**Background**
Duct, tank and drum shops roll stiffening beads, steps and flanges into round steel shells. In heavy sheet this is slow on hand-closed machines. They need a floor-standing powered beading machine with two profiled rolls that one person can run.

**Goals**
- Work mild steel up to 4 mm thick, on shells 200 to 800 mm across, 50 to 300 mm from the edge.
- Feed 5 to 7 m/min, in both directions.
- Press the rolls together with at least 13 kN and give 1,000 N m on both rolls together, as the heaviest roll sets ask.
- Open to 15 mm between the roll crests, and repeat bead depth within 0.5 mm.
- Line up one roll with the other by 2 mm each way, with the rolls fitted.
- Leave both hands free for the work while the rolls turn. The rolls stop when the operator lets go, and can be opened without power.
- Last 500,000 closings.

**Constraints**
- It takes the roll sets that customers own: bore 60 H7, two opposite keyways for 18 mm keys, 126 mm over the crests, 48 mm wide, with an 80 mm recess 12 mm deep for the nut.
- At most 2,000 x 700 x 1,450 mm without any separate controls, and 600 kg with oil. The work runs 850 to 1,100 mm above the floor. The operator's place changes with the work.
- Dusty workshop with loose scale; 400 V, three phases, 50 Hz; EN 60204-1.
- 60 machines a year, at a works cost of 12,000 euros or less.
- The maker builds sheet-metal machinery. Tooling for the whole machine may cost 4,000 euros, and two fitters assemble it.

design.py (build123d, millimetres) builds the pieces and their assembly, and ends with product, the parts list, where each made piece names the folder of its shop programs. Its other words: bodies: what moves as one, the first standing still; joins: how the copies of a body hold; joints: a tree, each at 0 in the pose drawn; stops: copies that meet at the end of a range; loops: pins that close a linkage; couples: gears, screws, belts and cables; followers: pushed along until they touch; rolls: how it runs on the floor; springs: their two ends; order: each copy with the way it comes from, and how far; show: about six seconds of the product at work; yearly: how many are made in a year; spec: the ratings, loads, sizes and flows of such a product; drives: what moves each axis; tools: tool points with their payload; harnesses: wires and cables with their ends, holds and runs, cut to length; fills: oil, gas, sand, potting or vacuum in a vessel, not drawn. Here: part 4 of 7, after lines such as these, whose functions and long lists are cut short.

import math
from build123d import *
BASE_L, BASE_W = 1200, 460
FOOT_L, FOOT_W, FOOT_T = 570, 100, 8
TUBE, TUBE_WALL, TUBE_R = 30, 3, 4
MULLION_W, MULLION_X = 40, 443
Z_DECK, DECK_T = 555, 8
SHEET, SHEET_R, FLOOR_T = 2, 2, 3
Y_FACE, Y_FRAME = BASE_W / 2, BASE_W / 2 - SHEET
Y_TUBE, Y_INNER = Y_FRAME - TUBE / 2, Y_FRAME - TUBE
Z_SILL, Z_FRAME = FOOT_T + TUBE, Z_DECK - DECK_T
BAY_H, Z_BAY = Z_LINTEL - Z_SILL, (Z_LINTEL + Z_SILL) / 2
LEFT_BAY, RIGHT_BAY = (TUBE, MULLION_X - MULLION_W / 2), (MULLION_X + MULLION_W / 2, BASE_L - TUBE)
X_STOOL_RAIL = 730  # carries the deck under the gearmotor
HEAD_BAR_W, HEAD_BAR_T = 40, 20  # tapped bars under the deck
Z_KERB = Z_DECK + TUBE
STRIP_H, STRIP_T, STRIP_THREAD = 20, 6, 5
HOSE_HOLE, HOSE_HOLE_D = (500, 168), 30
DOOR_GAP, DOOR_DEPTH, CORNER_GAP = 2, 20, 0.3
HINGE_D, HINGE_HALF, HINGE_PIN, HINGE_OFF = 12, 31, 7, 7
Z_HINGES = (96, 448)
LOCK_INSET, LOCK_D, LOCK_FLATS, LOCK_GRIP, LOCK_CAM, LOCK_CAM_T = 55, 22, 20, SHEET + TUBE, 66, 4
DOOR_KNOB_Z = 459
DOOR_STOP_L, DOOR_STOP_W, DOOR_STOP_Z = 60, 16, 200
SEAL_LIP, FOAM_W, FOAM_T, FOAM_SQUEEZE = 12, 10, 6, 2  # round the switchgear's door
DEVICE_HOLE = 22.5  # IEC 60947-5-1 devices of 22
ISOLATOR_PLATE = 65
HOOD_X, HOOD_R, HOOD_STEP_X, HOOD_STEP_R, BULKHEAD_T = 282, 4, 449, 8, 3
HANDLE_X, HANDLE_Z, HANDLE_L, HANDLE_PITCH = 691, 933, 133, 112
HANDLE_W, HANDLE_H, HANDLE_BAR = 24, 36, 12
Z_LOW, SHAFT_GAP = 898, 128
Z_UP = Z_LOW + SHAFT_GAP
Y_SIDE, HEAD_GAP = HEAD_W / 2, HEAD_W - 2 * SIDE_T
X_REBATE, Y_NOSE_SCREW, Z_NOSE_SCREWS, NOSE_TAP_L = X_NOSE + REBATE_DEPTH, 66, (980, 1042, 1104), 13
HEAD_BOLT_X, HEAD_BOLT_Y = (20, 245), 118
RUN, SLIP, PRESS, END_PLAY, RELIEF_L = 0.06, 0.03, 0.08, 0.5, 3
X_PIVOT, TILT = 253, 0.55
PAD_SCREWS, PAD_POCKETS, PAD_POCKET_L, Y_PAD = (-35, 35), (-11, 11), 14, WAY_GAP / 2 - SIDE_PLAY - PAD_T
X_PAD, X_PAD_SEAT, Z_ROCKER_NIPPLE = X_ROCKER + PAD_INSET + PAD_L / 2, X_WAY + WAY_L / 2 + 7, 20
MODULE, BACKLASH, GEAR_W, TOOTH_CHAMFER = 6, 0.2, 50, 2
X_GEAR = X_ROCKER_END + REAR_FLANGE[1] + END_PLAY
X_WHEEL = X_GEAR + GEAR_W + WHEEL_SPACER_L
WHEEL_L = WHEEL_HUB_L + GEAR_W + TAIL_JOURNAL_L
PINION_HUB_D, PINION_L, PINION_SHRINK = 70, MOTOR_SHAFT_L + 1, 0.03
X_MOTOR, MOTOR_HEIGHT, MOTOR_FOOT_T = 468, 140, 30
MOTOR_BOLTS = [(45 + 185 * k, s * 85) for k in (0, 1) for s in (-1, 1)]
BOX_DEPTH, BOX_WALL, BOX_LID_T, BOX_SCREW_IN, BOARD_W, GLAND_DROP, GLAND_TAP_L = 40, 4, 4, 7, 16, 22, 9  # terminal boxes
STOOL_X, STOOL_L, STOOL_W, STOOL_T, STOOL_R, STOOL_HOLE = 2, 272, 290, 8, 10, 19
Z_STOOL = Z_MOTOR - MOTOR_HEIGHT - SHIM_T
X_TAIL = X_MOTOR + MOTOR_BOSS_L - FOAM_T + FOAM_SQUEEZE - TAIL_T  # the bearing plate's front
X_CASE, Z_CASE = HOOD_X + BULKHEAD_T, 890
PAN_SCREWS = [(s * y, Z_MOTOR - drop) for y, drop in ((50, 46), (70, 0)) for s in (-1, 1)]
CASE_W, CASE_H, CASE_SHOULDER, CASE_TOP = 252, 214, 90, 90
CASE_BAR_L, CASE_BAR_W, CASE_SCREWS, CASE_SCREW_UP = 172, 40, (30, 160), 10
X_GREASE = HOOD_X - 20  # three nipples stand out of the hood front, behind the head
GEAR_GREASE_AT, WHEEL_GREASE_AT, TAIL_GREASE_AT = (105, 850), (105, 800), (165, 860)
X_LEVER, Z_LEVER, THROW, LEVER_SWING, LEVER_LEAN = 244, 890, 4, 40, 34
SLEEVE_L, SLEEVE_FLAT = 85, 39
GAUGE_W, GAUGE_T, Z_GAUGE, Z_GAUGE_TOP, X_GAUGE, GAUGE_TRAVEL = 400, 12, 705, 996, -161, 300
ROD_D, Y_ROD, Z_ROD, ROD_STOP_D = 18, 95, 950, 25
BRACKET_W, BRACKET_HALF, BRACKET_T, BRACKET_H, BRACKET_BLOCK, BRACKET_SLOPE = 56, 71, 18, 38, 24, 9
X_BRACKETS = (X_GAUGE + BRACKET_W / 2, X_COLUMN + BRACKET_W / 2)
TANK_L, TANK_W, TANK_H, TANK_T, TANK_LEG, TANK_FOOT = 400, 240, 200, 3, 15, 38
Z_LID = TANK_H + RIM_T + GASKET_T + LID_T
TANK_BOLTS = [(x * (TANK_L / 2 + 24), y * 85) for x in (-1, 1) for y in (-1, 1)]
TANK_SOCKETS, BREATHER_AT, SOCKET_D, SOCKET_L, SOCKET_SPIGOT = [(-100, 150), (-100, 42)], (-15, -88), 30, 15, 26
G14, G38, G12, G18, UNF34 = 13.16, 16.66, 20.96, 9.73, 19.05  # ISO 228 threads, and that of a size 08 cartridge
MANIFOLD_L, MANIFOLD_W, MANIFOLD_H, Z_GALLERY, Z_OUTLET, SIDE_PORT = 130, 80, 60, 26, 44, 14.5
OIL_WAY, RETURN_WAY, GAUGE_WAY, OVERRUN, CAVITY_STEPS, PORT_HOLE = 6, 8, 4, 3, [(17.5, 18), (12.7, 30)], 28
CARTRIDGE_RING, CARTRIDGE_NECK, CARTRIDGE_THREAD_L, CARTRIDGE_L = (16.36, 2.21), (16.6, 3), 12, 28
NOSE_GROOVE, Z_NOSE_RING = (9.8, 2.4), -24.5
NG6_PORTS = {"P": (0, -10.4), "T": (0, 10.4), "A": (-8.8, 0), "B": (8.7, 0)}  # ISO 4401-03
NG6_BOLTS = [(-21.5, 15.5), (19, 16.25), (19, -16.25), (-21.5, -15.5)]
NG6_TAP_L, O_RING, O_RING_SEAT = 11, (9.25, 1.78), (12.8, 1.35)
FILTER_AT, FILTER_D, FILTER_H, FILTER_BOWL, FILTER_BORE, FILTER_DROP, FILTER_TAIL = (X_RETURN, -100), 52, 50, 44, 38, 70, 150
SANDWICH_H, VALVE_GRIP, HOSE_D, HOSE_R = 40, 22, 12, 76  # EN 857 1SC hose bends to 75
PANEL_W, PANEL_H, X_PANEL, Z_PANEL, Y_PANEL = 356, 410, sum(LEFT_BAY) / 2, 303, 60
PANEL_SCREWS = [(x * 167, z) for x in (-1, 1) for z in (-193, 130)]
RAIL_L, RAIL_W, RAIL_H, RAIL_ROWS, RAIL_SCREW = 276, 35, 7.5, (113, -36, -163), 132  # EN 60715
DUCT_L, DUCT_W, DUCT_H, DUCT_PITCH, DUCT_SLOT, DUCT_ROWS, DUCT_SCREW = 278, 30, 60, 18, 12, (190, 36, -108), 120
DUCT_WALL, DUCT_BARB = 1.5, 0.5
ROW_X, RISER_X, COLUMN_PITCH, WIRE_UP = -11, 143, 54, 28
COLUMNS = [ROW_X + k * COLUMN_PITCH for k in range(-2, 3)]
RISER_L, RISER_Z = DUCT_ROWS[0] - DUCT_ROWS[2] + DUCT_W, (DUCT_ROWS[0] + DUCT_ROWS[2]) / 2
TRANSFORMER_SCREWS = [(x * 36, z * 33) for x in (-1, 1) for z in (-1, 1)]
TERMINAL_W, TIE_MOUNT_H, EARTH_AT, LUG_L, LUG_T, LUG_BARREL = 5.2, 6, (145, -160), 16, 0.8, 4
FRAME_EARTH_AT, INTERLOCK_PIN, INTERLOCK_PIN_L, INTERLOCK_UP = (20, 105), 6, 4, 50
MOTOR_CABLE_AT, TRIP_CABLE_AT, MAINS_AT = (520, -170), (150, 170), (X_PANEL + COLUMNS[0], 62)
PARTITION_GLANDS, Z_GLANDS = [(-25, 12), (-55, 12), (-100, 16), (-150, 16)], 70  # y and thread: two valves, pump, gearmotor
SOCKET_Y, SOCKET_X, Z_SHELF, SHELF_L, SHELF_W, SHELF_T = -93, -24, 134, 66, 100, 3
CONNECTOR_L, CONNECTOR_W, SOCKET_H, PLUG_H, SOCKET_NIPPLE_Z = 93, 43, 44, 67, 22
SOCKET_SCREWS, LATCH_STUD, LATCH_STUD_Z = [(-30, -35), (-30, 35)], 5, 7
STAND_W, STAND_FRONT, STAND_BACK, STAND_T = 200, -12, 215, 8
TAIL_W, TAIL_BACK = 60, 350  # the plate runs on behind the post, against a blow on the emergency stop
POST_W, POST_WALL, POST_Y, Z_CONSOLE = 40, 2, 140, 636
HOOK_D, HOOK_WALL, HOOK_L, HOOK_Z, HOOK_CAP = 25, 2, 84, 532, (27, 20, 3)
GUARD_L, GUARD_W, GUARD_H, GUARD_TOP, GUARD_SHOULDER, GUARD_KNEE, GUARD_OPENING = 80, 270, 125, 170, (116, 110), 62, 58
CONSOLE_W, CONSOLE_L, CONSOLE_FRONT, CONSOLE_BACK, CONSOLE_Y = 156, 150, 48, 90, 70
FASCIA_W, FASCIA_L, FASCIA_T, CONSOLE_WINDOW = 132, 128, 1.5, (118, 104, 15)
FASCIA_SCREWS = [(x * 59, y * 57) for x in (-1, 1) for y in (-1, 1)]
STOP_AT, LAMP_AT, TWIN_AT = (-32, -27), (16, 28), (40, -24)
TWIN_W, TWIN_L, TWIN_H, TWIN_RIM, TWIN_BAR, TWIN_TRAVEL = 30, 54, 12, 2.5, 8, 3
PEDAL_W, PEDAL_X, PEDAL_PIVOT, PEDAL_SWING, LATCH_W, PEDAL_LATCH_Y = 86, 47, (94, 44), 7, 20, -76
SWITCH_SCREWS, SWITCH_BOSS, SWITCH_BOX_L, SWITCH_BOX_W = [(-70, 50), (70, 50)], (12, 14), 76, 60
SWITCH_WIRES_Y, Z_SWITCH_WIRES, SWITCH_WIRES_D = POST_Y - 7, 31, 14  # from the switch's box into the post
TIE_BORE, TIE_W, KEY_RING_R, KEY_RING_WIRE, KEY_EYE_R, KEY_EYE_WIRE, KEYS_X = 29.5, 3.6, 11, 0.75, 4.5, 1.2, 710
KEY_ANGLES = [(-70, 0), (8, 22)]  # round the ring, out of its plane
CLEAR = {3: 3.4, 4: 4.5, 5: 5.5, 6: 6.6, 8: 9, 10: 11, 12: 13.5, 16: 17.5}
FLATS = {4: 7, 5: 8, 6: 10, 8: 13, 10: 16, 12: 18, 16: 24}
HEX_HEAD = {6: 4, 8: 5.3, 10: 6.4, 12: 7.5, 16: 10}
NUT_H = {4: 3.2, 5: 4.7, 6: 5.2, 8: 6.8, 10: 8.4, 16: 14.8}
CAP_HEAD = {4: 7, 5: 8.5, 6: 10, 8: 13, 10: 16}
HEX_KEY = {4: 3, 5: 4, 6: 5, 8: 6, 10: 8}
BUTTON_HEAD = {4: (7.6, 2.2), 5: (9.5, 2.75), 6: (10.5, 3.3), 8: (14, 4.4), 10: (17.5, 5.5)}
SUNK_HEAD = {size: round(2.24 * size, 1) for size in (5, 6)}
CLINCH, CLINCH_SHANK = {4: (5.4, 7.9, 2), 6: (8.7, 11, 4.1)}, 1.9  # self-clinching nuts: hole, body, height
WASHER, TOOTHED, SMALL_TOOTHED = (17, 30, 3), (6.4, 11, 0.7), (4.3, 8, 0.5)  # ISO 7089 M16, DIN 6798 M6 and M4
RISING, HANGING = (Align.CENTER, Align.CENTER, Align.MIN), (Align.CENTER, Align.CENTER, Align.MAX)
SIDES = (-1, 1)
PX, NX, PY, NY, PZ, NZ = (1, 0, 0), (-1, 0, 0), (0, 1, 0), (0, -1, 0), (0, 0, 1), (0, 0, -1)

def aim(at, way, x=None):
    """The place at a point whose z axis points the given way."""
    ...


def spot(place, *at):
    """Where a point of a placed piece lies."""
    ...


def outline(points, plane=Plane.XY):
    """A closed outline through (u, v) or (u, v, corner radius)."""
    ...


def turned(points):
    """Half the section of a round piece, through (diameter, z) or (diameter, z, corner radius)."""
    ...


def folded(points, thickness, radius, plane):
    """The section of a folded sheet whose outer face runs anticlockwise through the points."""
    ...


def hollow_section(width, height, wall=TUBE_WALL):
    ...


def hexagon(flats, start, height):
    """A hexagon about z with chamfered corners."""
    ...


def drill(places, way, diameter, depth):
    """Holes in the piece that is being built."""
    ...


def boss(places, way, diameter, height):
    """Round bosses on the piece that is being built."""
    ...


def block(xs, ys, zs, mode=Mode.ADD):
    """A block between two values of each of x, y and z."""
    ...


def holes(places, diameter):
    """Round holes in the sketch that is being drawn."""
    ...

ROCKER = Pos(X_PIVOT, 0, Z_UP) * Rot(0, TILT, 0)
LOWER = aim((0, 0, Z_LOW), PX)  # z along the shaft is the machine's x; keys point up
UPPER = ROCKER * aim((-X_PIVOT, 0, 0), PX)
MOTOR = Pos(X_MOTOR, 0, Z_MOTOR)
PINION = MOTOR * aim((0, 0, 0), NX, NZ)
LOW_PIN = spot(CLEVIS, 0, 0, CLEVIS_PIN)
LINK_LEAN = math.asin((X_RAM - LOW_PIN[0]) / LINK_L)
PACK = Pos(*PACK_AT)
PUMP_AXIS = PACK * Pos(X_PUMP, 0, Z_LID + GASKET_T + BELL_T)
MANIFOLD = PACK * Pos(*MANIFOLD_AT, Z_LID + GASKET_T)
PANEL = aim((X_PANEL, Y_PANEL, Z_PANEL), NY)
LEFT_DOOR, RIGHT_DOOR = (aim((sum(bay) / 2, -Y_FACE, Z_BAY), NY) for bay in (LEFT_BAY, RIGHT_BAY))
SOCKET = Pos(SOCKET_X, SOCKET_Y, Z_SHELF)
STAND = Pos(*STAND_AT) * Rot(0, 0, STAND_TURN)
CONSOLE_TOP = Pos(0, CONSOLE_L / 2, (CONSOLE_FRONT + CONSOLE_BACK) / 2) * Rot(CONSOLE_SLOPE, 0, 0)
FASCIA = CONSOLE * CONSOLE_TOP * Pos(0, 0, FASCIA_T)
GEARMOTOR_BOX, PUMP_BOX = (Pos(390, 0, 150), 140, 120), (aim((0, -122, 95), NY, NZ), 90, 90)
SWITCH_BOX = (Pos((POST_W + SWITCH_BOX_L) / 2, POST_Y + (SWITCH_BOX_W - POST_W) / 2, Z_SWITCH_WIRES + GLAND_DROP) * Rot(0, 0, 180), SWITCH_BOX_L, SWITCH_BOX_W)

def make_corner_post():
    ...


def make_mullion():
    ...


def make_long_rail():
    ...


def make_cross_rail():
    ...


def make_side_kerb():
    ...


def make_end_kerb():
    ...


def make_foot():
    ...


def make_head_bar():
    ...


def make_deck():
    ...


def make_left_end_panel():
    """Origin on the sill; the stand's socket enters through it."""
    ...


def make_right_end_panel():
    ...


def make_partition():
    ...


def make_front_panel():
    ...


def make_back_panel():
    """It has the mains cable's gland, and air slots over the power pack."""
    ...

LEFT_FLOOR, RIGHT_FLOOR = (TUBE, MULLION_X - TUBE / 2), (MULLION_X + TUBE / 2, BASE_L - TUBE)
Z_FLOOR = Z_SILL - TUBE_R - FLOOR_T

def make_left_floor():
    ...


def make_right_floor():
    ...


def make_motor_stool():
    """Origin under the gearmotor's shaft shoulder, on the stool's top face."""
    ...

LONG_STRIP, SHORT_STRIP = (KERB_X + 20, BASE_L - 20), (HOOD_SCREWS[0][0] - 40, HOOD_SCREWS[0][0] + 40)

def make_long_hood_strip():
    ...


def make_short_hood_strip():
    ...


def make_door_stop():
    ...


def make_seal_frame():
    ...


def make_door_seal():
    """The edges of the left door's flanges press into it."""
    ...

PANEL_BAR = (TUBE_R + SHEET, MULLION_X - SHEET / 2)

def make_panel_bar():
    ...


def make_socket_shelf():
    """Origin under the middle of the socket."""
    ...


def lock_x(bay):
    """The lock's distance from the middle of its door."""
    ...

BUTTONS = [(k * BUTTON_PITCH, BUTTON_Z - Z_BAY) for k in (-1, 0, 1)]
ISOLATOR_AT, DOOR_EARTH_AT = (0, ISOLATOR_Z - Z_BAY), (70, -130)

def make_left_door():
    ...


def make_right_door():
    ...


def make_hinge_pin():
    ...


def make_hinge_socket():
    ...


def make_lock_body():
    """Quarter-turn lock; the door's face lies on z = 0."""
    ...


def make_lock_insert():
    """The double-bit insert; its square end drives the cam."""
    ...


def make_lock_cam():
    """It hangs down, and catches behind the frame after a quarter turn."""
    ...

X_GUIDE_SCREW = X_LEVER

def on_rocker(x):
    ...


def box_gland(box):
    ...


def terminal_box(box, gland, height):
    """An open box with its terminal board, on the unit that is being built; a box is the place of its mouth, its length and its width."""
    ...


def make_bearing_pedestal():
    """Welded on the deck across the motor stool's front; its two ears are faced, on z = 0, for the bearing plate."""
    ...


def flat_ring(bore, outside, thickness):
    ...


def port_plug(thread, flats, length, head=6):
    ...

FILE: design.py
def make_relief_valve():
    """One O-ring lies in the neck under its hexagon, the other in the groove round its nose."""
    (neck, neck_l), (root, width), nose = CARTRIDGE_NECK, NOSE_GROOVE, CAVITY_STEPS[1][0] - 0.05
    groove = [(d, Z_NOSE_RING + s * width / 2) for d, s in ((nose, -1), (root, -1), (root, 1), (nose, 1))]
    screw = [(nose, -CARTRIDGE_THREAD_L), (UNF34, -CARTRIDGE_THREAD_L), (UNF34, -neck_l), (neck, -neck_l), (neck, 10)]
    with BuildPart() as part:
        add(hexagon(24, 0, 10))
        revolve(turned([(0, -CARTRIDGE_L), (nose - 1, -CARTRIDGE_L), (nose, 0.5 - CARTRIDGE_L), *groove, *screw, (18, 10), (18, 34), (10, 34), (10, 46), (0, 46)]))
    return part.part


def make_dump_valve():
    """Its knob lets the cylinder's oil out, so that the springs open the rolls without power."""
    with BuildPart() as part:
        add(make_relief_valve())
        revolve(turned([(0, 46), (28, 46, 2), (28, 60, 2), (0, 60)]))
        with Locations((0, 0, 46)), PolarLocations(16, 6):
            Cylinder(4, 14, align=RISING, mode=Mode.SUBTRACT)
    return part.part


def make_pressure_gauge():
    with BuildPart() as part:
        add(port_plug(G14, 14, 11, 14))
        revolve(turned([(0, 14), (40, 14, 2), (40, 42), (36, 42), (36, 40), (0, 40)]))
    return part.part


def valve_block(length, height):
    with BuildPart() as part:
        Box(length, 46, height, align=RISING)
        drill([(*at, 0) for at in NG6_BOLTS], PZ, CLEAR[5], height)
        drill([(*at, 0) for at in NG6_PORTS.values()], PZ, *O_RING_SEAT)
    return part.part


def o_ring(bore, cord):
    with BuildPart() as part:
        Torus((bore + cord) / 2, cord / 2)
    return part.part


def sandwich_valve(length):
    with BuildPart() as part:
        add(valve_block(length, SANDWICH_H))
        drill([(*at, 0) for at in NG6_PORTS.values()], PZ, OIL_WAY, SANDWICH_H)
    return part.part


def make_check_valve():
    with BuildPart() as part:
        add(sandwich_valve(80))
        add(hexagon(22, 0, 8).moved(aim((-40, 0, SANDWICH_H / 2), NX)))
    return part.part

def make_throttle_valve():
    with BuildPart() as part:
        add(sandwich_valve(72))
        boss([(-36, 0, SANDWICH_H / 2)], NX, 16, 22)
        boss([(-58, 0, SANDWICH_H / 2)], NX, 28, 16)
    return part.part


COIL_PLUG = (62, -14, 62)


def make_solenoid_valve():
    x, y, z = COIL_PLUG
    with BuildPart() as part:
        add(valve_block(70, 48))
        drill([(*at, VALVE_GRIP) for at in NG6_BOLTS], PZ, 9.5, 48)
        drill([(*at, 0) for at in NG6_PORTS.values()], PZ, OIL_WAY, 20)
        for s in (-1, 1):
            boss([(s * 35, 0, 25)], (s, 0, 0), 45, 54)
            boss([(s * 89, 0, 25)], (s, 0, 0), 28, 14)
            block((s * x - 14, s * x + 14), (y, -y), (45, z + 14))
            boss([(s * x, y, z)], NY, 16, 16)
    return part.part


# ---------------------------------------------------------------- switchgear

RAIL_SCREWS = [(ROW_X + s * RAIL_SCREW, z) for z in RAIL_ROWS for s in (-1, 1)]
DUCTS, RISER = [Pos(ROW_X, z) for z in DUCT_ROWS], Pos(RISER_X, RISER_Z) * Rot(0, 0, 90)
DUCT_SCREWS = [spot(duct, s * DUCT_SCREW, 0, 0)[:2] for duct in [*DUCTS, RISER] for s in (-1, 1)]
TRANSFORMER_HOLES = [(COLUMNS[3] + x, RAIL_ROWS[0] + z) for x, z in TRANSFORMER_SCREWS]
SWITCHGEAR_SEATS = [PANEL * Pos(*at, grip) for grip, screws in ((1, RAIL_SCREWS), (2, DUCT_SCREWS), (FLOOR_T, TRANSFORMER_HOLES)) for at in screws]

# Rail devices: width, height, depth at the terminals, full depth, height of the face, marks of the upper and of the lower terminals
BREAKER = (52.5, 85, 44, 68, 45, "1 3 5", "2 4 6")
FUSES = (52.5, 80, 40, 58, 45, "1 3 5", "2 4 6")
SAFETY_RELAY = (22.5, 84, 44, 100, 50, "A1 13 S11 S21 S33", "A2 14 S12 S22 S34")
TRANSFORMER = (60, 84, 40, 96, 44, "0 400", "0V 24V")
CONTACTOR = (45, 77, 62, 80, 40, "1 3 5 13 21 31 A1", "2 4 6 14 22 32 A2")
OVERLOAD = (45, 77, 55, 72, 44, "1 3 5 95", "2 4 6 96")


def terminal_block(marks):
    return (TERMINAL_W * len(marks.split()), 48, 36, 40, 12, marks, marks)


POWER_BLOCK, STAND_BLOCK, VALVE_BLOCK = terminal_block("1 2 3 PE"), terminal_block("1 2 3 4 5 6 7 8 9 10 PE"), terminal_block("5 6 1 2 PE1 3 4 PE2")


def make_mounting_plate():
    with BuildPart() as part:
        with BuildSketch():
            RectangleRounded(PANEL_W, PANEL_H, 5)
            holes(PANEL_SCREWS, CLEAR[6] + 1)
            holes(RAIL_SCREWS + DUCT_SCREWS + TRANSFORMER_HOLES, 4)
            holes([EARTH_AT], CLINCH[6][0])
        extrude(amount=-FLOOR_T)
    return part.part


def make_din_rail():
    half = RAIL_W / 2
    with BuildPart() as part:
        extrude(outline([(-13.5, 0), (13.5, 0), (13.5, RAIL_H - 1), (half, RAIL_H - 1), (half, RAIL_H), (12.5, RAIL_H), (12.5, 1), (-12.5, 1), (-12.5, RAIL_H), (-half, RAIL_H), (-half, RAIL_H - 1), (-13.5, RAIL_H - 1)], Plane.YZ), amount=RAIL_L / 2, both=True)
        drill([(s * RAIL_SCREW, 0, 0) for s in (-1, 1)], PZ, 5.2, 1)
    return part.part


def duct_section(half):
    """A section that is alike on both sides of the duct's middle."""
    return outline(half + [(-y, z) for y, z in half[::-1]], Plane.YZ)


def wire_duct(length, junctions=()):
    """Its fingers end in a bead for the cover; they are broken out on the +y side where another duct joins."""
    side, top = DUCT_W / 2, DUCT_H - DUCT_WALL
    bead, neck = side - DUCT_WALL, side - DUCT_WALL - DUCT_BARB
    wall = [(side, 0), (side, top - 6), (neck, top - 4.5), (neck, top - 2), (bead, top - 2), (bead, top), (neck - DUCT_WALL, top), (neck - DUCT_WALL, top - 5), (bead, top - 6.5), (bead, 2)]
    with BuildPart() as part:
        extrude(duct_section(wall), amount=length / 2, both=True)
        with Locations((0, 0, DUCT_H)), GridLocations(DUCT_PITCH, 1, int(length / DUCT_PITCH), 1):
            Box(DUCT_SLOT, DUCT_W, DUCT_H - 8, align=HANGING, mode=Mode.SUBTRACT)
        for x in junctions:
            block((x - side, x + side), (0, DUCT_W), (8, DUCT_H), Mode.SUBTRACT)
        drill([(s * DUCT_SCREW, 0, 0) for s in SIDES], PZ, CLEAR[4], 2)
    return part.part


def duct_cover(length):
    side, top = DUCT_W / 2, DUCT_H - DUCT_WALL
    bead = side - DUCT_WALL
    with BuildPart() as part:
        extrude(duct_section([(side, DUCT_H), (side, top - 4), (bead, top - 4), (bead - DUCT_BARB, top - 2), (bead, top - 2), (bead, top)]), amount=length / 2, both=True)
    return part.part


def pole_places(width, marks):
    marks = marks.split()
    return {mark: (k + 0.5) * width / len(marks) - width / 2 for k, mark in enumerate(marks)}


def rail_housing(width, height, shoulder, depth, face):
    """A housing that clips on a rail, whose top lies on z = 0."""
    half = height / 2
    with BuildPart() as part:
        extrude(outline([(-half, -3), (half, -3), (half, shoulder), (face / 2, shoulder), (face / 2, depth), (-face / 2, depth), (-face / 2, shoulder), (-half, shoulder)], Plane.YZ), amount=width / 2, both=True)
        block((-width, width), (-RAIL_W / 2, RAIL_W / 2), (-3, 0), Mode.SUBTRACT)
    return part.part


def rail_device(width, height, shoulder, depth, face, upper, lower):
    """Each pole has a terminal screw at both ends."""
    with BuildPart() as part:
        add(rail_housing(width, height, shoulder, depth, face))
        drill([(x, s * (height + face) / 4, shoulder) for s, marks in ((1, upper), (-1, lower)) for x in pole_places(width, marks).values()], NZ, 4, 4)
    return part.part


def make_circuit_breaker():
    """The toggles of its three poles are tied by a bar."""
    width, _, _, depth, _, poles, _ = BREAKER
    with BuildPart() as part:
        add(rail_device(*BREAKER))
        for x in pole_places(width, poles).values():
            block((x - 5, x + 5), (-10, 10), (depth - 3, depth), Mode.SUBTRACT)
            block((x - 4, x + 4), (2, 7), (depth - 3, depth + 5))
        boss([(3 - width / 2, 4.5, depth + 6)], PX, 7, width - 6)
    return part.part


def make_fuse_holder():
    """Each fuse lies in a carrier with a grip."""
    width, _, _, depth, _, poles, _ = FUSES
    with BuildPart() as part:
        add(rail_device(*FUSES))
        for x in pole_places(width, poles).values():
            block((x - 7, x + 7), (-20, 20), (depth, depth + 2))
            block((x - 7, x + 7), (15, 20), (depth, depth + 7))
    return part.part


def make_safety_relay():
    with BuildPart() as part:
        add(rail_device(*SAFETY_RELAY))
        boss([(-5, y, SAFETY_RELAY[3]) for y in (0, 7, 14)], PZ, 3, 1)  # its three lamps
    return part.part


def make_contactor():
    """Its armature shows in a window, and an interlock's pin reaches it from either side."""
    width, depth = CONTACTOR[0], CONTACTOR[3]
    with BuildPart() as part:
        add(rail_device(*CONTACTOR))
        block((-14, 14), (-7, 7), (depth - 4, depth), Mode.SUBTRACT)
        block((-5, 5), (-4, 4), (depth - 4, depth + 2))
        for s in SIDES:
            drill([(s * width / 2, 0, INTERLOCK_UP)], (-s, 0, 0), INTERLOCK_PIN + 2, INTERLOCK_PIN_L + 1)
    return part.part


def make_interlock():
    """It stands between the forward and the reverse contactor: while one is closed, the other's armature is blocked."""
    width, (_, height, shoulder, depth, face, *_) = COLUMN_PITCH - CONTACTOR[0], CONTACTOR
    with BuildPart() as part:
        add(rail_housing(width, height - 12, shoulder, depth - 4, face))
        boss([(-width / 2 - INTERLOCK_PIN_L, 0, INTERLOCK_UP)], PX, INTERLOCK_PIN, width + 2 * INTERLOCK_PIN_L)
    return part.part


def make_overload_relay():
    """It has a dial for the current, and buttons to test and to reset."""
    depth = OVERLOAD[3]
    with BuildPart() as part:
        add(rail_device(*OVERLOAD))
        boss([(-10, 4, depth)], PZ, 14, 2)
        block((-14, -6), (3.5, 4.5), (depth + 1, depth + 2), Mode.SUBTRACT)
        boss([(12, y, depth) for y in (-6, 8)], PZ, 7, 4)
    return part.part


def terminal_row(device):
    """Terminals that stand side by side on the rail."""
    width, height, shoulder, depth, *_, marks = device
    with BuildPart() as part:
        add(rail_device(*device))
        for x in list(pole_places(width, marks).values())[1:]:
            block((x - TERMINAL_W / 2 - 0.3, x - TERMINAL_W / 2 + 0.3), (-height, height), (shoulder - 2, depth), Mode.SUBTRACT)
    return part.part


def make_end_clamp():
    return rail_device(TERMINAL_W, 44, 26, 34, 16, "screw", "screw")


def make_earth_lug():
    """A crimped ring terminal; the wire leaves along +y."""
    with BuildPart() as part:
        with BuildSketch():
            Circle(TOOTHED[1] / 2)
            Rectangle(LUG_BARREL, LUG_L, align=(Align.CENTER, Align.MIN))
            holes([(0, 0)], TOOTHED[0])
        extrude(amount=LUG_T)
        boss([(0, LUG_L, LUG_BARREL / 2 + 0.2)], NY, LUG_BARREL, 7)
    return part.part


def make_transformer():
    """Its feet stand on the plate on both sides of the rail."""
    with BuildPart() as part:
        add(rail_device(*TRANSFORMER))
        block((-42, 42), (-22, 22), (12, 82))
        for s in (-1, 1):
            block((-42, 42), (s * 24, s * 42), (-RAIL_H, FLOOR_T - RAIL_H))
            block((-28, 28), (s * 24, s * 42), (-RAIL_H, 0))
        drill([(*at, -RAIL_H) for at in TRANSFORMER_SCREWS], PZ, CLEAR[4], FLOOR_T)
        with BuildSketch(Plane.XY.offset(42)):
            RectangleRounded(50, 58, 8)
        extrude(amount=36)
    return part.part


def make_tie_mount():
    """The bundle runs along y over its bridge."""
    with BuildPart() as part:
        with BuildSketch():
            RectangleRounded(28, 28, 2)
        extrude(amount=1.5)
        block((-5, 5), (-6, 6), (1.5, TIE_MOUNT_H))
        block((-5, 5), (-3, 3), (1.5, TIE_MOUNT_H - 2), Mode.SUBTRACT)
    return part.part


def make_hose_grommet():
    with BuildPart() as part:
        lip, bore = HOSE_HOLE_D + 4, HOSE_D + 0.4
        revolve(turned([(bore, -3), (lip - 4, -3), (lip, -1), (lip, 0), (HOSE_HOLE_D, 0), (HOSE_HOLE_D, DECK_T), (lip, DECK_T), (lip, DECK_T + 1), (lip - 4, DECK_T + 3), (bore, DECK_T + 3)]))
    return part.part


def cable_gland(thread, flats, cable):
    with BuildPart() as part:
        add(port_plug(thread, flats, 8, 3.5))
        boss([(0, 0, 3.5)], PZ, thread - 1, 3)
        add(hexagon(flats, 6.5, 12))
        revolve(turned([(0, 18.5), (flats - 1, 18.5), (flats - 1, 20), (cable + 5, 25), (0, 25)]))
        drill([(0, 0, 25)], NZ, cable, 33)
    return part.part


def make_device_body():
    """Bezel and barrel of a 22 mm device; the panel's face lies on z = 0."""
    with BuildPart() as part:
        revolve(turned([(0, -38), (22, -38), (22, 0), (29.5, 0), (29.5, 7), (27, 10), (22.2, 10), (22.2, 1), (0, 1)]))
    return part.part


def make_button_cap():
    with BuildPart() as part:
        revolve(turned([(0, 5), (22.1, 5), (22.1, 10, 1), (0, 10)]))
    return part.part


def make_contact_block():
    """Clamps a 22 mm device from behind the panel, which lies on z = 0."""
    with BuildPart() as part:
        block((-15, 15), (-21, 21), (-42, 0))
        drill([(0, 0, 0)], NZ, 22, 40)
    return part.part


def make_legend_holder():
    with BuildPart() as part:
        with BuildSketch():
            Circle(15)
            with Locations((0, 15.5)):
                Rectangle(30, 31)
            holes([(0, 0)], DEVICE_HOLE)
        extrude(amount=1.5)
    return part.part


def make_isolator_plate():
    with BuildPart() as part:
        with BuildSketch():
            RectangleRounded(ISOLATOR_PLATE, ISOLATOR_PLATE, 4)
        extrude(amount=8)
        boss([(0, 0, 0)], NZ, 22, 20)
        revolve(turned([(0, 8), (10, 8), (10, -12), (14, -12), (14, -16), (0, -16)]), mode=Mode.SUBTRACT)
    return part.part


def make_isolator_handle():
    with BuildPart() as part:
        revolve(turned([(0, -16), (13.9, -16), (13.9, -12.1), (9.9, -12.1), (9.9, 8), (60, 8), (58, 18, 2), (0, 18)]))
        extrude(outline([(-7, 27, 5), (-4, -36, 3), (4, -36, 3), (7, 27, 5)], Plane.XY.offset(18)), amount=18, dir=PZ)
    return part.part


def make_isolator_switch():
    with BuildPart() as part:
        block((-26, 26), (-32, 32), (-62, 0))
        drill([(0, 0, 0)], NZ, 22, 20)
    return part.part


def make_stand_socket():
    half = CONNECTOR_W / 2
    with BuildPart() as part:
        with BuildSketch():
            RectangleRounded(CONNECTOR_W, CONNECTOR_L - 12, 5)
        extrude(amount=SOCKET_H)
        with BuildSketch():
            with Locations((-7.5, 0)):
                RectangleRounded(CONNECTOR_W + 15, CONNECTOR_L, 4)
            holes(SOCKET_SCREWS, CLEAR[5])
        extrude(amount=4)
        boss([(half, 0, SOCKET_NIPPLE_Z)], PX, 26, TUBE_R - SOCKET_X - half)
        boss([(half, 0, SOCKET_NIPPLE_Z)], PX, 20, TUBE_R - SOCKET_X - half + 10)
        boss([(0, -CONNECTOR_L / 2 + 2, SOCKET_H - LATCH_STUD_Z)], PY, LATCH_STUD, CONNECTOR_L - 4)
        drill([(0, 0, SOCKET_NIPPLE_Z)], PX, 15, 60)
        drill([(0, 0, SOCKET_H)], NZ, 28, SOCKET_H - 10)
    return part.part


def make_socket_latch():
    """The locking clip, whose cheeks draw the studs of plug and socket together; origin on the socket's top."""
    half, inside, stud = CONNECTOR_W / 2, CONNECTOR_L / 2 - 5.8, LATCH_STUD_Z + LATCH_STUD / 2
    cheek = [(-half - 9, -5, 3), (-8, -stud - 3), (5, -stud - 3), (5, -stud), (-LATCH_STUD / 2, -stud), (-LATCH_STUD / 2, stud), (5, stud), (5, stud + 3), (-8, stud + 3), (-half + 2, 5), (-half - 2, 24, 2), (-half - 9, 22, 2)]
    with BuildPart() as part:
        for s in (-1, 1):
            extrude(outline(cheek, Plane.XZ.offset(-s * inside)), amount=1.5, dir=(0, s, 0))
        boss([(-half - 5, -inside, 17)], PY, 6, 2 * inside)
    return part.part


PLUG_EXIT = (0, CONNECTOR_L / 2 + 18, 38)


def make_stand_plug():
    half = CONNECTOR_L / 2 - 6
    with BuildPart() as part:
        with BuildSketch():
            RectangleRounded(CONNECTOR_W, 2 * half, 5)
        extrude(amount=PLUG_H)
        fillet(part.edges().group_by(Axis.Z)[-1], 4)
        boss([(0, 0, 0)], NZ, 27.8, 12)
        boss([(0, -half - 4, LATCH_STUD_Z)], PY, LATCH_STUD, 2 * half + 8)
        add(hexagon(24, 0, PLUG_EXIT[1] - half).moved(aim((0, half, PLUG_EXIT[2]), PY)))
    return part.part


# ---------------------------------------------------------------- control stand


def make_stand_plate():
    half = [(STAND_W / 2, STAND_FRONT), (STAND_W / 2, STAND_BACK), (TAIL_W / 2, TAIL_BACK)]
    corners = half + [(-x, y) for x, y in half[::-1]]
    with BuildPart() as part:
        extrude(outline([(*corner, 8) for corner in corners]), amount=STAND_T, dir=PZ)
        with Locations(*[aim((*at, 0), NZ) for at in SWITCH_SCREWS]):
            CounterSinkHole(CLEAR[5] / 2, SUNK_HEAD[5] / 2, STAND_T, 90)
    return part.part


def make_stand_post():
    with BuildPart() as part:
        extrude(hollow_section(POST_W, POST_W, POST_WALL), amount=Z_CONSOLE - STAND_T)
        drill([(POST_W / 2, SWITCH_WIRES_Y - POST_Y, Z_SWITCH_WIRES - STAND_T)], NX, SWITCH_WIRES_D, POST_WALL)
    return part.part


def make_cable_hook():
    return flat_ring(HOOK_D - 2 * HOOK_WALL, HOOK_D, HOOK_L)


def make_hook_cap():
    """The hook's end lies on z = 0."""
    (outside, length, end), bore = HOOK_CAP, 0.97 * HOOK_D
    with BuildPart() as part:
        revolve(turned([(0, 0), (bore, 0), (bore, end - length), (outside, end - length), (outside, end, 2), (outside - 8, end), (outside - 9, end - 1.5), (0, end - 1.5)]))
    return part.part


def guard_corners():
    half = [(GUARD_W / 2, 0), (GUARD_W / 2, GUARD_KNEE), GUARD_SHOULDER, (GUARD_TOP / 2, GUARD_H)]
    return half + [(-x, z) for x, z in half[::-1]]


def make_pedal_guard():
    with BuildPart() as part:
        extrude(folded(guard_corners(), FLOOR_T, HOOD_R, Plane.XZ), amount=GUARD_L - FLOOR_T, dir=PY)
    return part.part


def make_guard_back():
    corners = guard_corners()
    opening = [(-STAND_W / 2, 0), (-STAND_W / 2, GUARD_OPENING, 3), (STAND_W / 2, GUARD_OPENING, 3), (STAND_W / 2, 0)]
    with BuildPart() as part:
        extrude(outline([corners[0], *[(*p, HOOD_R + FLOOR_T) for p in corners[1:-1]], corners[-1], *opening]), amount=FLOOR_T, dir=PZ)
    return part.part


def make_foot_switch():
    """The body of the double foot switch, in the stand's own frame."""
    back, half, (y, z) = POST_Y - POST_W / 2, STAND_W / 2 - 4, PEDAL_PIVOT
    with BuildPart() as part:
        extrude(outline([(2, STAND_T), (back, STAND_T), (back, 56, 6), (y + 10, 56), (y + 10, STAND_T + 6), (8, STAND_T + 6)], Plane.YZ), amount=half, both=True)
        for x in (-half + 2, 0, half - 2):
            extrude(outline([(y - 40 if x else 8, STAND_T + 6), (y + 10, STAND_T + 6), (y + 10, z + 8), (y - 8, z + 8)], Plane.YZ.offset(x)), amount=2, both=True)
        boss([(-half, y, z)], PX, 5.9, 2 * half)
        for s in (-1, 1):
            block((s * PEDAL_X - LATCH_W / 2 - 1, s * PEDAL_X + LATCH_W / 2 + 1), (0, 40), (STAND_T, STAND_T + 6), Mode.SUBTRACT)
        boss([(*at, STAND_T) for at in SWITCH_SCREWS], PZ, *SWITCH_BOSS)
        drill([(*at, STAND_T) for at in SWITCH_SCREWS], PZ, 5, SWITCH_BOSS[1])
        terminal_box(SWITCH_BOX, 20, Z_SWITCH_WIRES + GLAND_DROP - STAND_T)
        drill([(POST_W / 2, SWITCH_WIRES_Y, Z_SWITCH_WIRES)], PX, SWITCH_WIRES_D, 14)
    return part.part


def make_pedal():
    """Origin on its pivot; the tread reaches toward -y."""
    half, reach = PEDAL_W / 2, PEDAL_PIVOT[0] - 6
    with BuildPart() as part:
        extrude(outline([(8, 9, 6), (-reach, -3, 3), (-reach, -12), (8, -8, 6)], Plane.YZ), amount=half, both=True)
        extrude(outline([(-half, 10), (-half, 22 - reach), (16 - half, -reach), (half - 16, -reach), (half, 22 - reach), (half, 10)]), amount=20, both=True, mode=Mode.INTERSECT)
        drill([(-half, 0, 0)], PX, 6, PEDAL_W)
        block((-LATCH_W / 2, LATCH_W / 2), (PEDAL_LATCH_Y, PEDAL_LATCH_Y + 8), (-20, 20), Mode.SUBTRACT)
    return part.part


def make_pedal_latch():
    """The red safety latch, which stands up through the tread for the toe to push."""
    front = PEDAL_LATCH_Y
    with BuildPart() as part:
        blade = [(front + 6, 32, 2), (front, 4), (front, -14), (front - 5, -18), (front - 5, -25, 2), (front + 8, -25, 2), (front + 8, 4), (front + 11, 32, 2)]
        extrude(outline(blade, Plane.YZ), amount=LATCH_W / 2, both=True)
        drill([(-LATCH_W / 2, front + 6 * (z - 4) / 28 - 0.4, z) for z in range(9, 30, 4)], PX, 2.4, LATCH_W)
    return part.part


CONSOLE_CORNERS = [(CONSOLE_L, 0), (CONSOLE_L, CONSOLE_BACK), (0, CONSOLE_FRONT), (0, 0)]


def make_console_shell():
    with BuildPart() as part:
        extrude(folded(CONSOLE_CORNERS, SHEET, SHEET_R, Plane.YZ), amount=CONSOLE_W / 2 - SHEET, both=True)
        with BuildSketch(Plane(CONSOLE_TOP)):
            RectangleRounded(*CONSOLE_WINDOW)
            with Locations(*FASCIA_SCREWS):
                Circle(CLINCH[4][0] / 2)
        extrude(amount=-SHEET, mode=Mode.SUBTRACT)
    return part.part


def make_console_side():
    first, back, front, last = CONSOLE_CORNERS
    with BuildPart() as part:
        extrude(outline([first, (*back, SHEET + SHEET_R), (*front, SHEET + SHEET_R), last]), amount=SHEET, dir=PZ)
    return part.part


def make_console_floor():
    with BuildPart() as part:
        with BuildSketch():
            Rectangle(CONSOLE_W - 2 * SHEET, CONSOLE_L - 2 * SHEET)
            holes([(0, POST_Y - CONSOLE_Y - CONSOLE_L / 2)], 24)
        extrude(amount=FLOOR_T)
    return part.part


def make_fascia():
    with BuildPart() as part:
        with BuildSketch():
            RectangleRounded(FASCIA_W, FASCIA_L, 3)
            holes(FASCIA_SCREWS, CLEAR[4])
            holes([STOP_AT, TWIN_AT], DEVICE_HOLE)
            holes([LAMP_AT], 10.2)
        extrude(amount=-FASCIA_T)
    return part.part


def make_stop_mushroom():
    """A ribbed head, twisted to release, whose skirt slides over the collar."""
    with BuildPart() as part:
        revolve(turned([(0, 5), (22.1, 5), (22.1, 14), (30, 14), (30, 5), (35, 5), (35, 20), (38, 22), (38, 33, 2), (0, 34)]))
        with Locations((0, 0, 20)), PolarLocations(19.5, 20):
            Cylinder(1.5, 14, align=RISING, mode=Mode.SUBTRACT)
    return part.part


def twin_key_outline(play):
    with BuildSketch() as sketch:
        SlotOverall(TWIN_L - 2 * (TWIN_RIM + play), TWIN_W - 2 * (TWIN_RIM + play), rotation=90)
        with Locations((0, TWIN_BAR / 2 + play)):
            Rectangle(TWIN_W, TWIN_L, align=(Align.CENTER, Align.MIN), mode=Mode.INTERSECT)
    return sketch.sketch


def make_twin_button_body():
    """The oval head of the up and down keys; the panel's face lies on z = 0."""
    with BuildPart() as part:
        with BuildSketch():
            SlotOverall(TWIN_L, TWIN_W, rotation=90)
        extrude(amount=TWIN_H)
        fillet(part.edges().group_by(Axis.Z)[-1], 1.5)
        with BuildSketch(Plane.XY.offset(TWIN_H)), PolarLocations(0, 2):
            add(twin_key_outline(0))
        extrude(amount=-TWIN_H / 2 - TWIN_TRAVEL, mode=Mode.SUBTRACT)
        boss([(0, 0, 0)], NZ, 22, 38)
    return part.part


def make_twin_button_key():
    with BuildPart() as part:
        with BuildSketch(Plane.XY.offset(TWIN_H / 2)):
            add(twin_key_outline(0.05))
        extrude(amount=TWIN_H / 2 + 1)
        fillet(part.edges().group_by(Axis.Z)[-1], 1)
    return part.part


def make_pilot_lamp():
    with BuildPart() as part:
        revolve(turned([(0, -24), (10, -24), (10, 0), (15, 0), (13, 3), (9, 3), (7, 5), (0, 6)]))
    return part.part


def make_key_ring():
    with BuildPart() as part:
        Torus(KEY_RING_R, KEY_RING_WIRE)
    return part.part


def make_cabinet_key():
    """A double-bit key that hangs along -z from the middle of its eye."""
    with BuildPart() as part:
        with Locations(aim((0, 0, 0), PY)):
            Torus(KEY_EYE_R, KEY_EYE_WIRE)
        revolve(turned([(0, -5), (5, -5), (5, -22), (10, -24), (10, -38), (5.2, -38), (5.2, -28), (0, -28)]))
    return part.part


# ---------------------------------------------------------------- fasteners


def socket(thread, top, depth):
    """A hexagon socket in the screw that is being built."""
    with BuildSketch(Plane.XY.offset(top)) as key:
        RegularPolygon(thread / 2, 6, major_radius=False)
    extrude(key.sketch, amount=-depth, mode=Mode.SUBTRACT)


def shank(thread, length):
    return [(0, -length), (thread - 1.2, -length), (thread, 0.6 - length)]


def cap_screw(thread, length):
    head = CAP_HEAD[thread]
    with BuildPart() as part:
        revolve(turned([*shank(thread, length), (thread, 0), (head, 0), (head, 0.9 * thread), (head - 0.2 * thread, thread), (0, thread)]))
        socket(HEX_KEY[thread], thread, 0.55 * thread)
    return part.part


def button_screw(thread, length):
    head, height = BUTTON_HEAD[thread]
    with BuildPart() as part:
        revolve(turned([*shank(thread, length), (thread, 0), (head, 0), (head, 0.15 * height), (0.85 * head, 0.55 * height), (0.6 * head, height), (0, height)]))
        socket(0.62 * thread, height, 0.6 * height)
    return part.part


def countersunk_screw(thread, length):
    head = SUNK_HEAD[thread]
    with BuildPart() as part:
        revolve(turned([*shank(thread, length), (thread, (thread - head) / 2), (head, 0), (0, 0)]))
        socket(0.6 * thread, 0, 0.44 * thread)
    return part.part


def set_screw(thread, length):
    with BuildPart() as part:
        revolve(turned([*shank(thread, length), (thread, 0), (0, 0)]))
        socket(thread / 2, 0, 0.39 * length)
    return part.part


def hex_bolt(thread, length):
    with BuildPart() as part:
        add(hexagon(FLATS[thread], 0, HEX_HEAD[thread]))
        revolve(turned([*shank(thread, length), (thread, 0), (0, 0)]))
    return part.part


def thin_nut(thread, flats, height):
    with BuildPart() as part:
        add(hexagon(flats, 0, height))
        drill([(0, 0, 0)], PZ, thread, height)
    return part.part


def nut(thread):
    return thin_nut(thread, FLATS[thread], NUT_H[thread])


def clinch_nut(thread):
    """Its knurled shank is pressed into the sheet, which lies under z = 0."""
    hole, body, height = CLINCH[thread]
    with BuildPart() as part:
        revolve(turned([(thread, -CLINCH_SHANK), (hole + PRESS, -CLINCH_SHANK), (hole + PRESS, 0), (body, 0), (body, height), (thread, height)]))
    return part.part


def make_weld_stud():
    with BuildPart() as part:
        revolve(turned([(0, 0), (7.5, 0), (7.5, 1), (6, 1), (6, 15.4), (4.8, 16), (0, 16)]))
    return part.part


# ---------------------------------------------------------------- places

Z_BOTTOM_RAIL, Z_TOP_RAIL = Z_SILL - TUBE / 2, Z_FRAME - TUBE / 2
CROSS_RAILS = [(TUBE / 2, Z_BOTTOM_RAIL), (MULLION_X, Z_BOTTOM_RAIL), (BASE_L - TUBE / 2, Z_BOTTOM_RAIL), (MULLION_X, Z_TOP_RAIL), (BASE_L - TUBE / 2, Z_TOP_RAIL), (X_STOOL_RAIL, Z_TOP_RAIL)]
HINGE_AXES = [(bay[1] - DOOR_GAP / 2, -Y_FACE - HINGE_OFF) for bay in (LEFT_BAY, RIGHT_BAY)]
HINGES = [Pos(*axis, z) for axis in HINGE_AXES for z in Z_HINGES]
LOCKS = [LEFT_DOOR * Pos(lock_x(LEFT_BAY), 0), RIGHT_DOOR * Pos(lock_x(RIGHT_BAY), 0)]
DOOR_KNOB = RIGHT_DOOR * Pos(lock_x(RIGHT_BAY), DOOR_KNOB_Z - Z_BAY)
BEHIND_DOOR = aim((0, 0, -SHEET), NZ)
EARTH_STUD = LEFT_DOOR * Pos(*DOOR_EARTH_AT) * BEHIND_DOOR
FRAME_STUD = aim((MULLION_X - SHEET / 2, *FRAME_EARTH_AT), NX, PY)
EARTH_SEATS = [PANEL * Pos(*EARTH_AT), *[stud * Pos(0, 0, 1) * Rot(0, 0, 180) for stud in (EARTH_STUD, FRAME_STUD)]]
EARTH_LUGS = [seat * Pos(0, 0, TOOTHED[2]) for seat in EARTH_SEATS]
DOOR_SEAL = LEFT_DOOR * Pos(0, 0, FOAM_SQUEEZE - FOAM_T - DOOR_DEPTH)
HANDLES = [aim((HANDLE_X, s * Y_FACE, HANDLE_Z), (0, s, 0)) for s in SIDES]
HANDLE_HOLES = [handle * Pos(s * HANDLE_PITCH / 2, 0) for handle in HANDLES for s in SIDES]
HORN = aim((0, 0, Z_LOW), PX, NZ)
NOSE = aim((X_REBATE, 0, Z_UP), NX, NY)
SHAFTS = (LOWER, UPPER)
SHAFT_ENDS = [LOWER * Pos(0, 0, X_WHEEL + WHEEL_L), UPPER * Pos(0, 0, X_GEAR + GEAR_W), PINION * Pos(0, 0, PINION_L)]
PIVOTS = [aim((X_PIVOT, s * Y_SIDE, Z_UP), (0, s, 0)) for s in SIDES]
BRACKETS = [[aim((x, s * Y_SIDE, Z_ROD), (0, s, 0), (-s, 0, 0)) for s in SIDES] for x in X_BRACKETS]
RODS = [aim((X_GAUGE, s * Y_ROD, Z_ROD), PX) for s in SIDES]
STAR = BRACKETS[0][0] * Pos(0, 0, Y_ROD - Y_SIDE + (ROD_D - RUN) / 2)
STOOL, MOTOR_FEET = Pos(X_MOTOR, 0, Z_STOOL), MOTOR * Pos(0, 0, MOTOR_FOOT_T - MOTOR_HEIGHT)
CASE_HALVES = [Pos(X_CASE, 0, Z_CASE) * Rot(turn, 0, 0) for turn in (180, 0)]
TAIL = aim((X_TAIL, 0, Z_LOW), PX, PY)
GREASE_PIPES = [aim((X_GREASE, y, z), PX, (0, -y, Z_LOW - z)) for y, z in (GEAR_GREASE_AT, WHEEL_GREASE_AT)] + [aim((X_GREASE, *TAIL_GREASE_AT), PX, NY)]
CASE_SCREW_SEATS = [aim((X_CASE + x, s * CASE_W / 2, Z_CASE + z * CASE_SCREW_UP), (0, s, 0)) for z in SIDES for s in SIDES for x in CASE_SCREWS] + [aim((X_TAIL - SHEET, *at), NX) for at in PAN_SCREWS]
PADS = [ROCKER * aim((on_rocker(X_PAD), s * Y_PAD, 0), (0, s, 0)) for s in SIDES]
GUIDE = aim((X_GUIDE_SCREW, Y_SIDE, Z_LOW), PY)
BLOCK_PIN = Pos(X_LEVER, -SLEEVE_FLAT - 3, Z_LEVER + THROW)
LINK = aim(LOW_PIN, PY, (math.sin(LINK_LEAN), 0, math.cos(LINK_LEAN)))
TANK_PORTS = [PACK * aim((x, -TANK_W / 2, z), NY) for x, z in TANK_SOCKETS] + [PACK * Pos(*BREATHER_AT, Z_LID)]
VALVES = [MANIFOLD * Pos(0, 0, MANIFOLD_H + k * SANDWICH_H) for k in range(3)]
FILTER = MANIFOLD * Pos(*FILTER_AT)

TIE_MOUNTS = [
    aim((X_PANEL + RISER_X, -60, Z_FRAME), NZ),
    LEFT_DOOR * Pos(135, 20) * BEHIND_DOOR,
    LEFT_DOOR * Pos(-40, 80) * Rot(0, 0, 90) * BEHIND_DOOR,
    aim((TUBE_R, -80, 96), NX) * Rot(0, 0, 14),
    *[STAND * aim((0, POST_Y + POST_W / 2, z), PY, PZ) for z in (98, 128)],
    aim((X_BRACKETS[1], Y_SIDE + BRACKET_H, Z_ROD), PY),
    aim((TRIP_CABLE_AT[0] - 30, Y_SIDE, 760), PY),
]
DOOR_DEVICES = [LEFT_DOOR * Pos(*at, 1.5) for at in BUTTONS]
STAND_DEVICES = [FASCIA * Pos(*STOP_AT, 1.5), FASCIA * Pos(*TWIN_AT)]
CONTACT_BLOCKS = [LEFT_DOOR * Pos(*at, -SHEET) for at in BUTTONS[:2]] + [FASCIA * Pos(*at, -FASCIA_T) for at in (STOP_AT, TWIN_AT)]
LAMP_BLOCK = LEFT_DOOR * Pos(*BUTTONS[2], -SHEET)
ISOLATOR = LEFT_DOOR * Pos(*ISOLATOR_AT)
PEDALS = [STAND * Pos(s * PEDAL_X, *PEDAL_PIVOT) for s in SIDES]
HOOK = STAND * aim((0, POST_Y - POST_W / 2, HOOK_Z), NY)
IN_PARTITION = [aim((MULLION_X + SHEET / 2, y, Z_GLANDS), PX) for y, _ in PARTITION_GLANDS]
SMALL_GLANDS = [*IN_PARTITION[:2], Pos(*TRIP_CABLE_AT, Z_DECK)]
BOXES = [(MOTOR, GEARMOTOR_BOX), (PUMP_AXIS, PUMP_BOX), (STAND, SWITCH_BOX)]
MOTOR_GLANDS = [MOTOR * box_gland(GEARMOTOR_BOX), Pos(*MOTOR_CABLE_AT, Z_DECK), PUMP_AXIS * box_gland(PUMP_BOX), *IN_PARTITION[2:]]
LARGE_GLANDS = [aim((MAINS_AT[0], Y_FACE, MAINS_AT[1]), PY), STAND * box_gland(SWITCH_BOX)]

# Door keys hang by a cable tie on the near hood handle and on the stand's hook; -x of a tie points to its ring
TIE_DROP = math.sqrt((TIE_BORE / 2 - 3) ** 2 - (HANDLE_BAR / 2 - 3) ** 2) - (HANDLE_W / 2 - 3)
TIES = [aim((KEYS_X, -Y_FACE - HANDLE_H + HANDLE_BAR / 2, HANDLE_Z - TIE_DROP), PX), HOOK * Pos((HOOK_D - TIE_BORE) / 2, 0, 18)]
RING_DROP = TIE_BORE / 2 + math.sqrt((KEY_RING_R - KEY_RING_WIRE) ** 2 - (TIE_W / 2) ** 2)
KEY_RINGS = [tie * aim((-RING_DROP, 0, 0), PY) for tie in TIES]
KEY_DROP = KEY_EYE_R - KEY_EYE_WIRE - KEY_RING_WIRE - 0.1
KEYS = [ring_at * Rot(0, 0, turn) * Pos(0, -KEY_RING_R, 0) * Rot(droop, 0, 0) * aim((0, -KEY_DROP, 0), PY, PZ) for ring_at, (turn, droop) in zip(KEY_RINGS, KEY_ANGLES)]


def on_rail(row, column):
    return PANEL * Pos(COLUMNS[column], RAIL_ROWS[row], RAIL_H)


def at_each(piece, places):
    return [place * piece for place in places]


if __name__ == "__main__":
    assembly = Compound(children=[
        *at_each(make_foot(), [Pos(x, 0, 0) for x in (FOOT_W / 2, BASE_L - FOOT_W / 2)]),  # Foot
        *at_each(make_corner_post(), [Pos(x, s * Y_TUBE, FOOT_T) for x in (TUBE / 2, BASE_L - TUBE / 2) for s in SIDES]),  # Corner post
        *at_each(make_long_rail(), [aim((TUBE, s * Y_TUBE, z), PX) for z in (Z_BOTTOM_RAIL, Z_TOP_RAIL) for s in SIDES]),  # Long rail
        *at_each(make_cross_rail(), [aim((x, -Y_INNER, z), PY) for x, z in CROSS_RAILS]),  # Cross rail
        *at_each(make_mullion(), [Pos(MULLION_X, s * Y_TUBE, Z_SILL) for s in SIDES]),  # Mullion
        *at_each(make_head_bar(), [Pos(x, 0, Z_FRAME - HEAD_BAR_T) for x in HEAD_BOLT_X]),  # Head bar
        Pos(0, 0, Z_FRAME) * make_deck(),  # Deck-1
        Pos(sum(LEFT_FLOOR) / 2, 0, Z_FLOOR) * make_left_floor(),  # Left floor-1
        Pos(sum(RIGHT_FLOOR) / 2, 0, Z_FLOOR) * make_right_floor(),  # Right floor-1
        *at_each(thin_nut(8, 14, 6.5), [PACK * aim((*at, -FLOOR_T), NZ) for at in TANK_BOLTS]),  # Floor weld nut
        aim((TUBE_R, 0, Z_SILL), PX, PY) * make_left_end_panel(),  # Left end panel-1
        aim((BASE_L - TUBE_R - SHEET, 0, Z_BAY), PX, PY) * make_right_end_panel(),  # Right end panel-1
        aim((MULLION_X - SHEET / 2, 0, Z_BAY), PX, PY) * make_partition(),  # Partition-1
        aim((0, -Y_FRAME, 0), NY) * make_front_panel(),  # Front panel-1
        aim((0, Y_FACE, 0), NY) * make_back_panel(),  # Back panel-1
        *at_each(make_panel_bar(), [aim((sum(PANEL_BAR) / 2, Y_PANEL + FLOOR_T, Z_PANEL + z), NY) for _, z in PANEL_SCREWS[:2]]),  # Panel bar
        *at_each(make_side_kerb(), [aim((BASE_L, s * Y_TUBE, Z_DECK + TUBE / 2), NX, (0, -s, 0)) for s in SIDES]),  # Side kerb
        aim((BASE_L - TUBE / 2, -Y_FRAME, Z_DECK + TUBE / 2), PY, NX) * make_end_kerb(),  # End kerb-1
        *at_each(make_long_hood_strip(), [Pos(sum(LONG_STRIP) / 2, s * (Y_FRAME - STRIP_T / 2), Z_KERB) for s in SIDES]),  # Long hood strip
        *at_each(make_short_hood_strip(), [Pos(sum(SHORT_STRIP) / 2, s * (Y_FRAME - STRIP_T / 2), Z_DECK) for s in SIDES]),  # Short hood strip
        STOOL * make_motor_stool(),  # Motor stool-1
        TAIL * make_bearing_pedestal(),  # Bearing pedestal-1
        *at_each(thin_nut(16, 24, 13), [STOOL * aim((*at, -STOOL_T), NZ) for at in MOTOR_BOLTS]),  # Stool weld nut
        Pos(RIGHT_BAY[0], DOOR_DEPTH - Y_FACE, DOOR_STOP_Z) * make_door_stop(),  # Door stop-1
        DOOR_SEAL * Pos(0, 0, -SHEET) * make_seal_frame(),  # Seal frame-1
        DOOR_SEAL * make_door_seal(),  # Door seal-1
        SOCKET * make_socket_shelf(),  # Socket shelf-1
        # Doors
        LEFT_DOOR * make_left_door(),  # Left door-1
        RIGHT_DOOR * make_right_door(),  # Right door-1
        *at_each(make_hinge_pin(), HINGES),  # Hinge pin
        *at_each(make_hinge_socket(), HINGES),  # Hinge socket
        *at_each(make_lock_body(), LOCKS),  # Lock body
        *at_each(make_lock_insert(), LOCKS),  # Lock insert
        *at_each(make_lock_cam(), [lock * Pos(0, 0, -LOCK_GRIP) for lock in LOCKS]),  # Lock cam
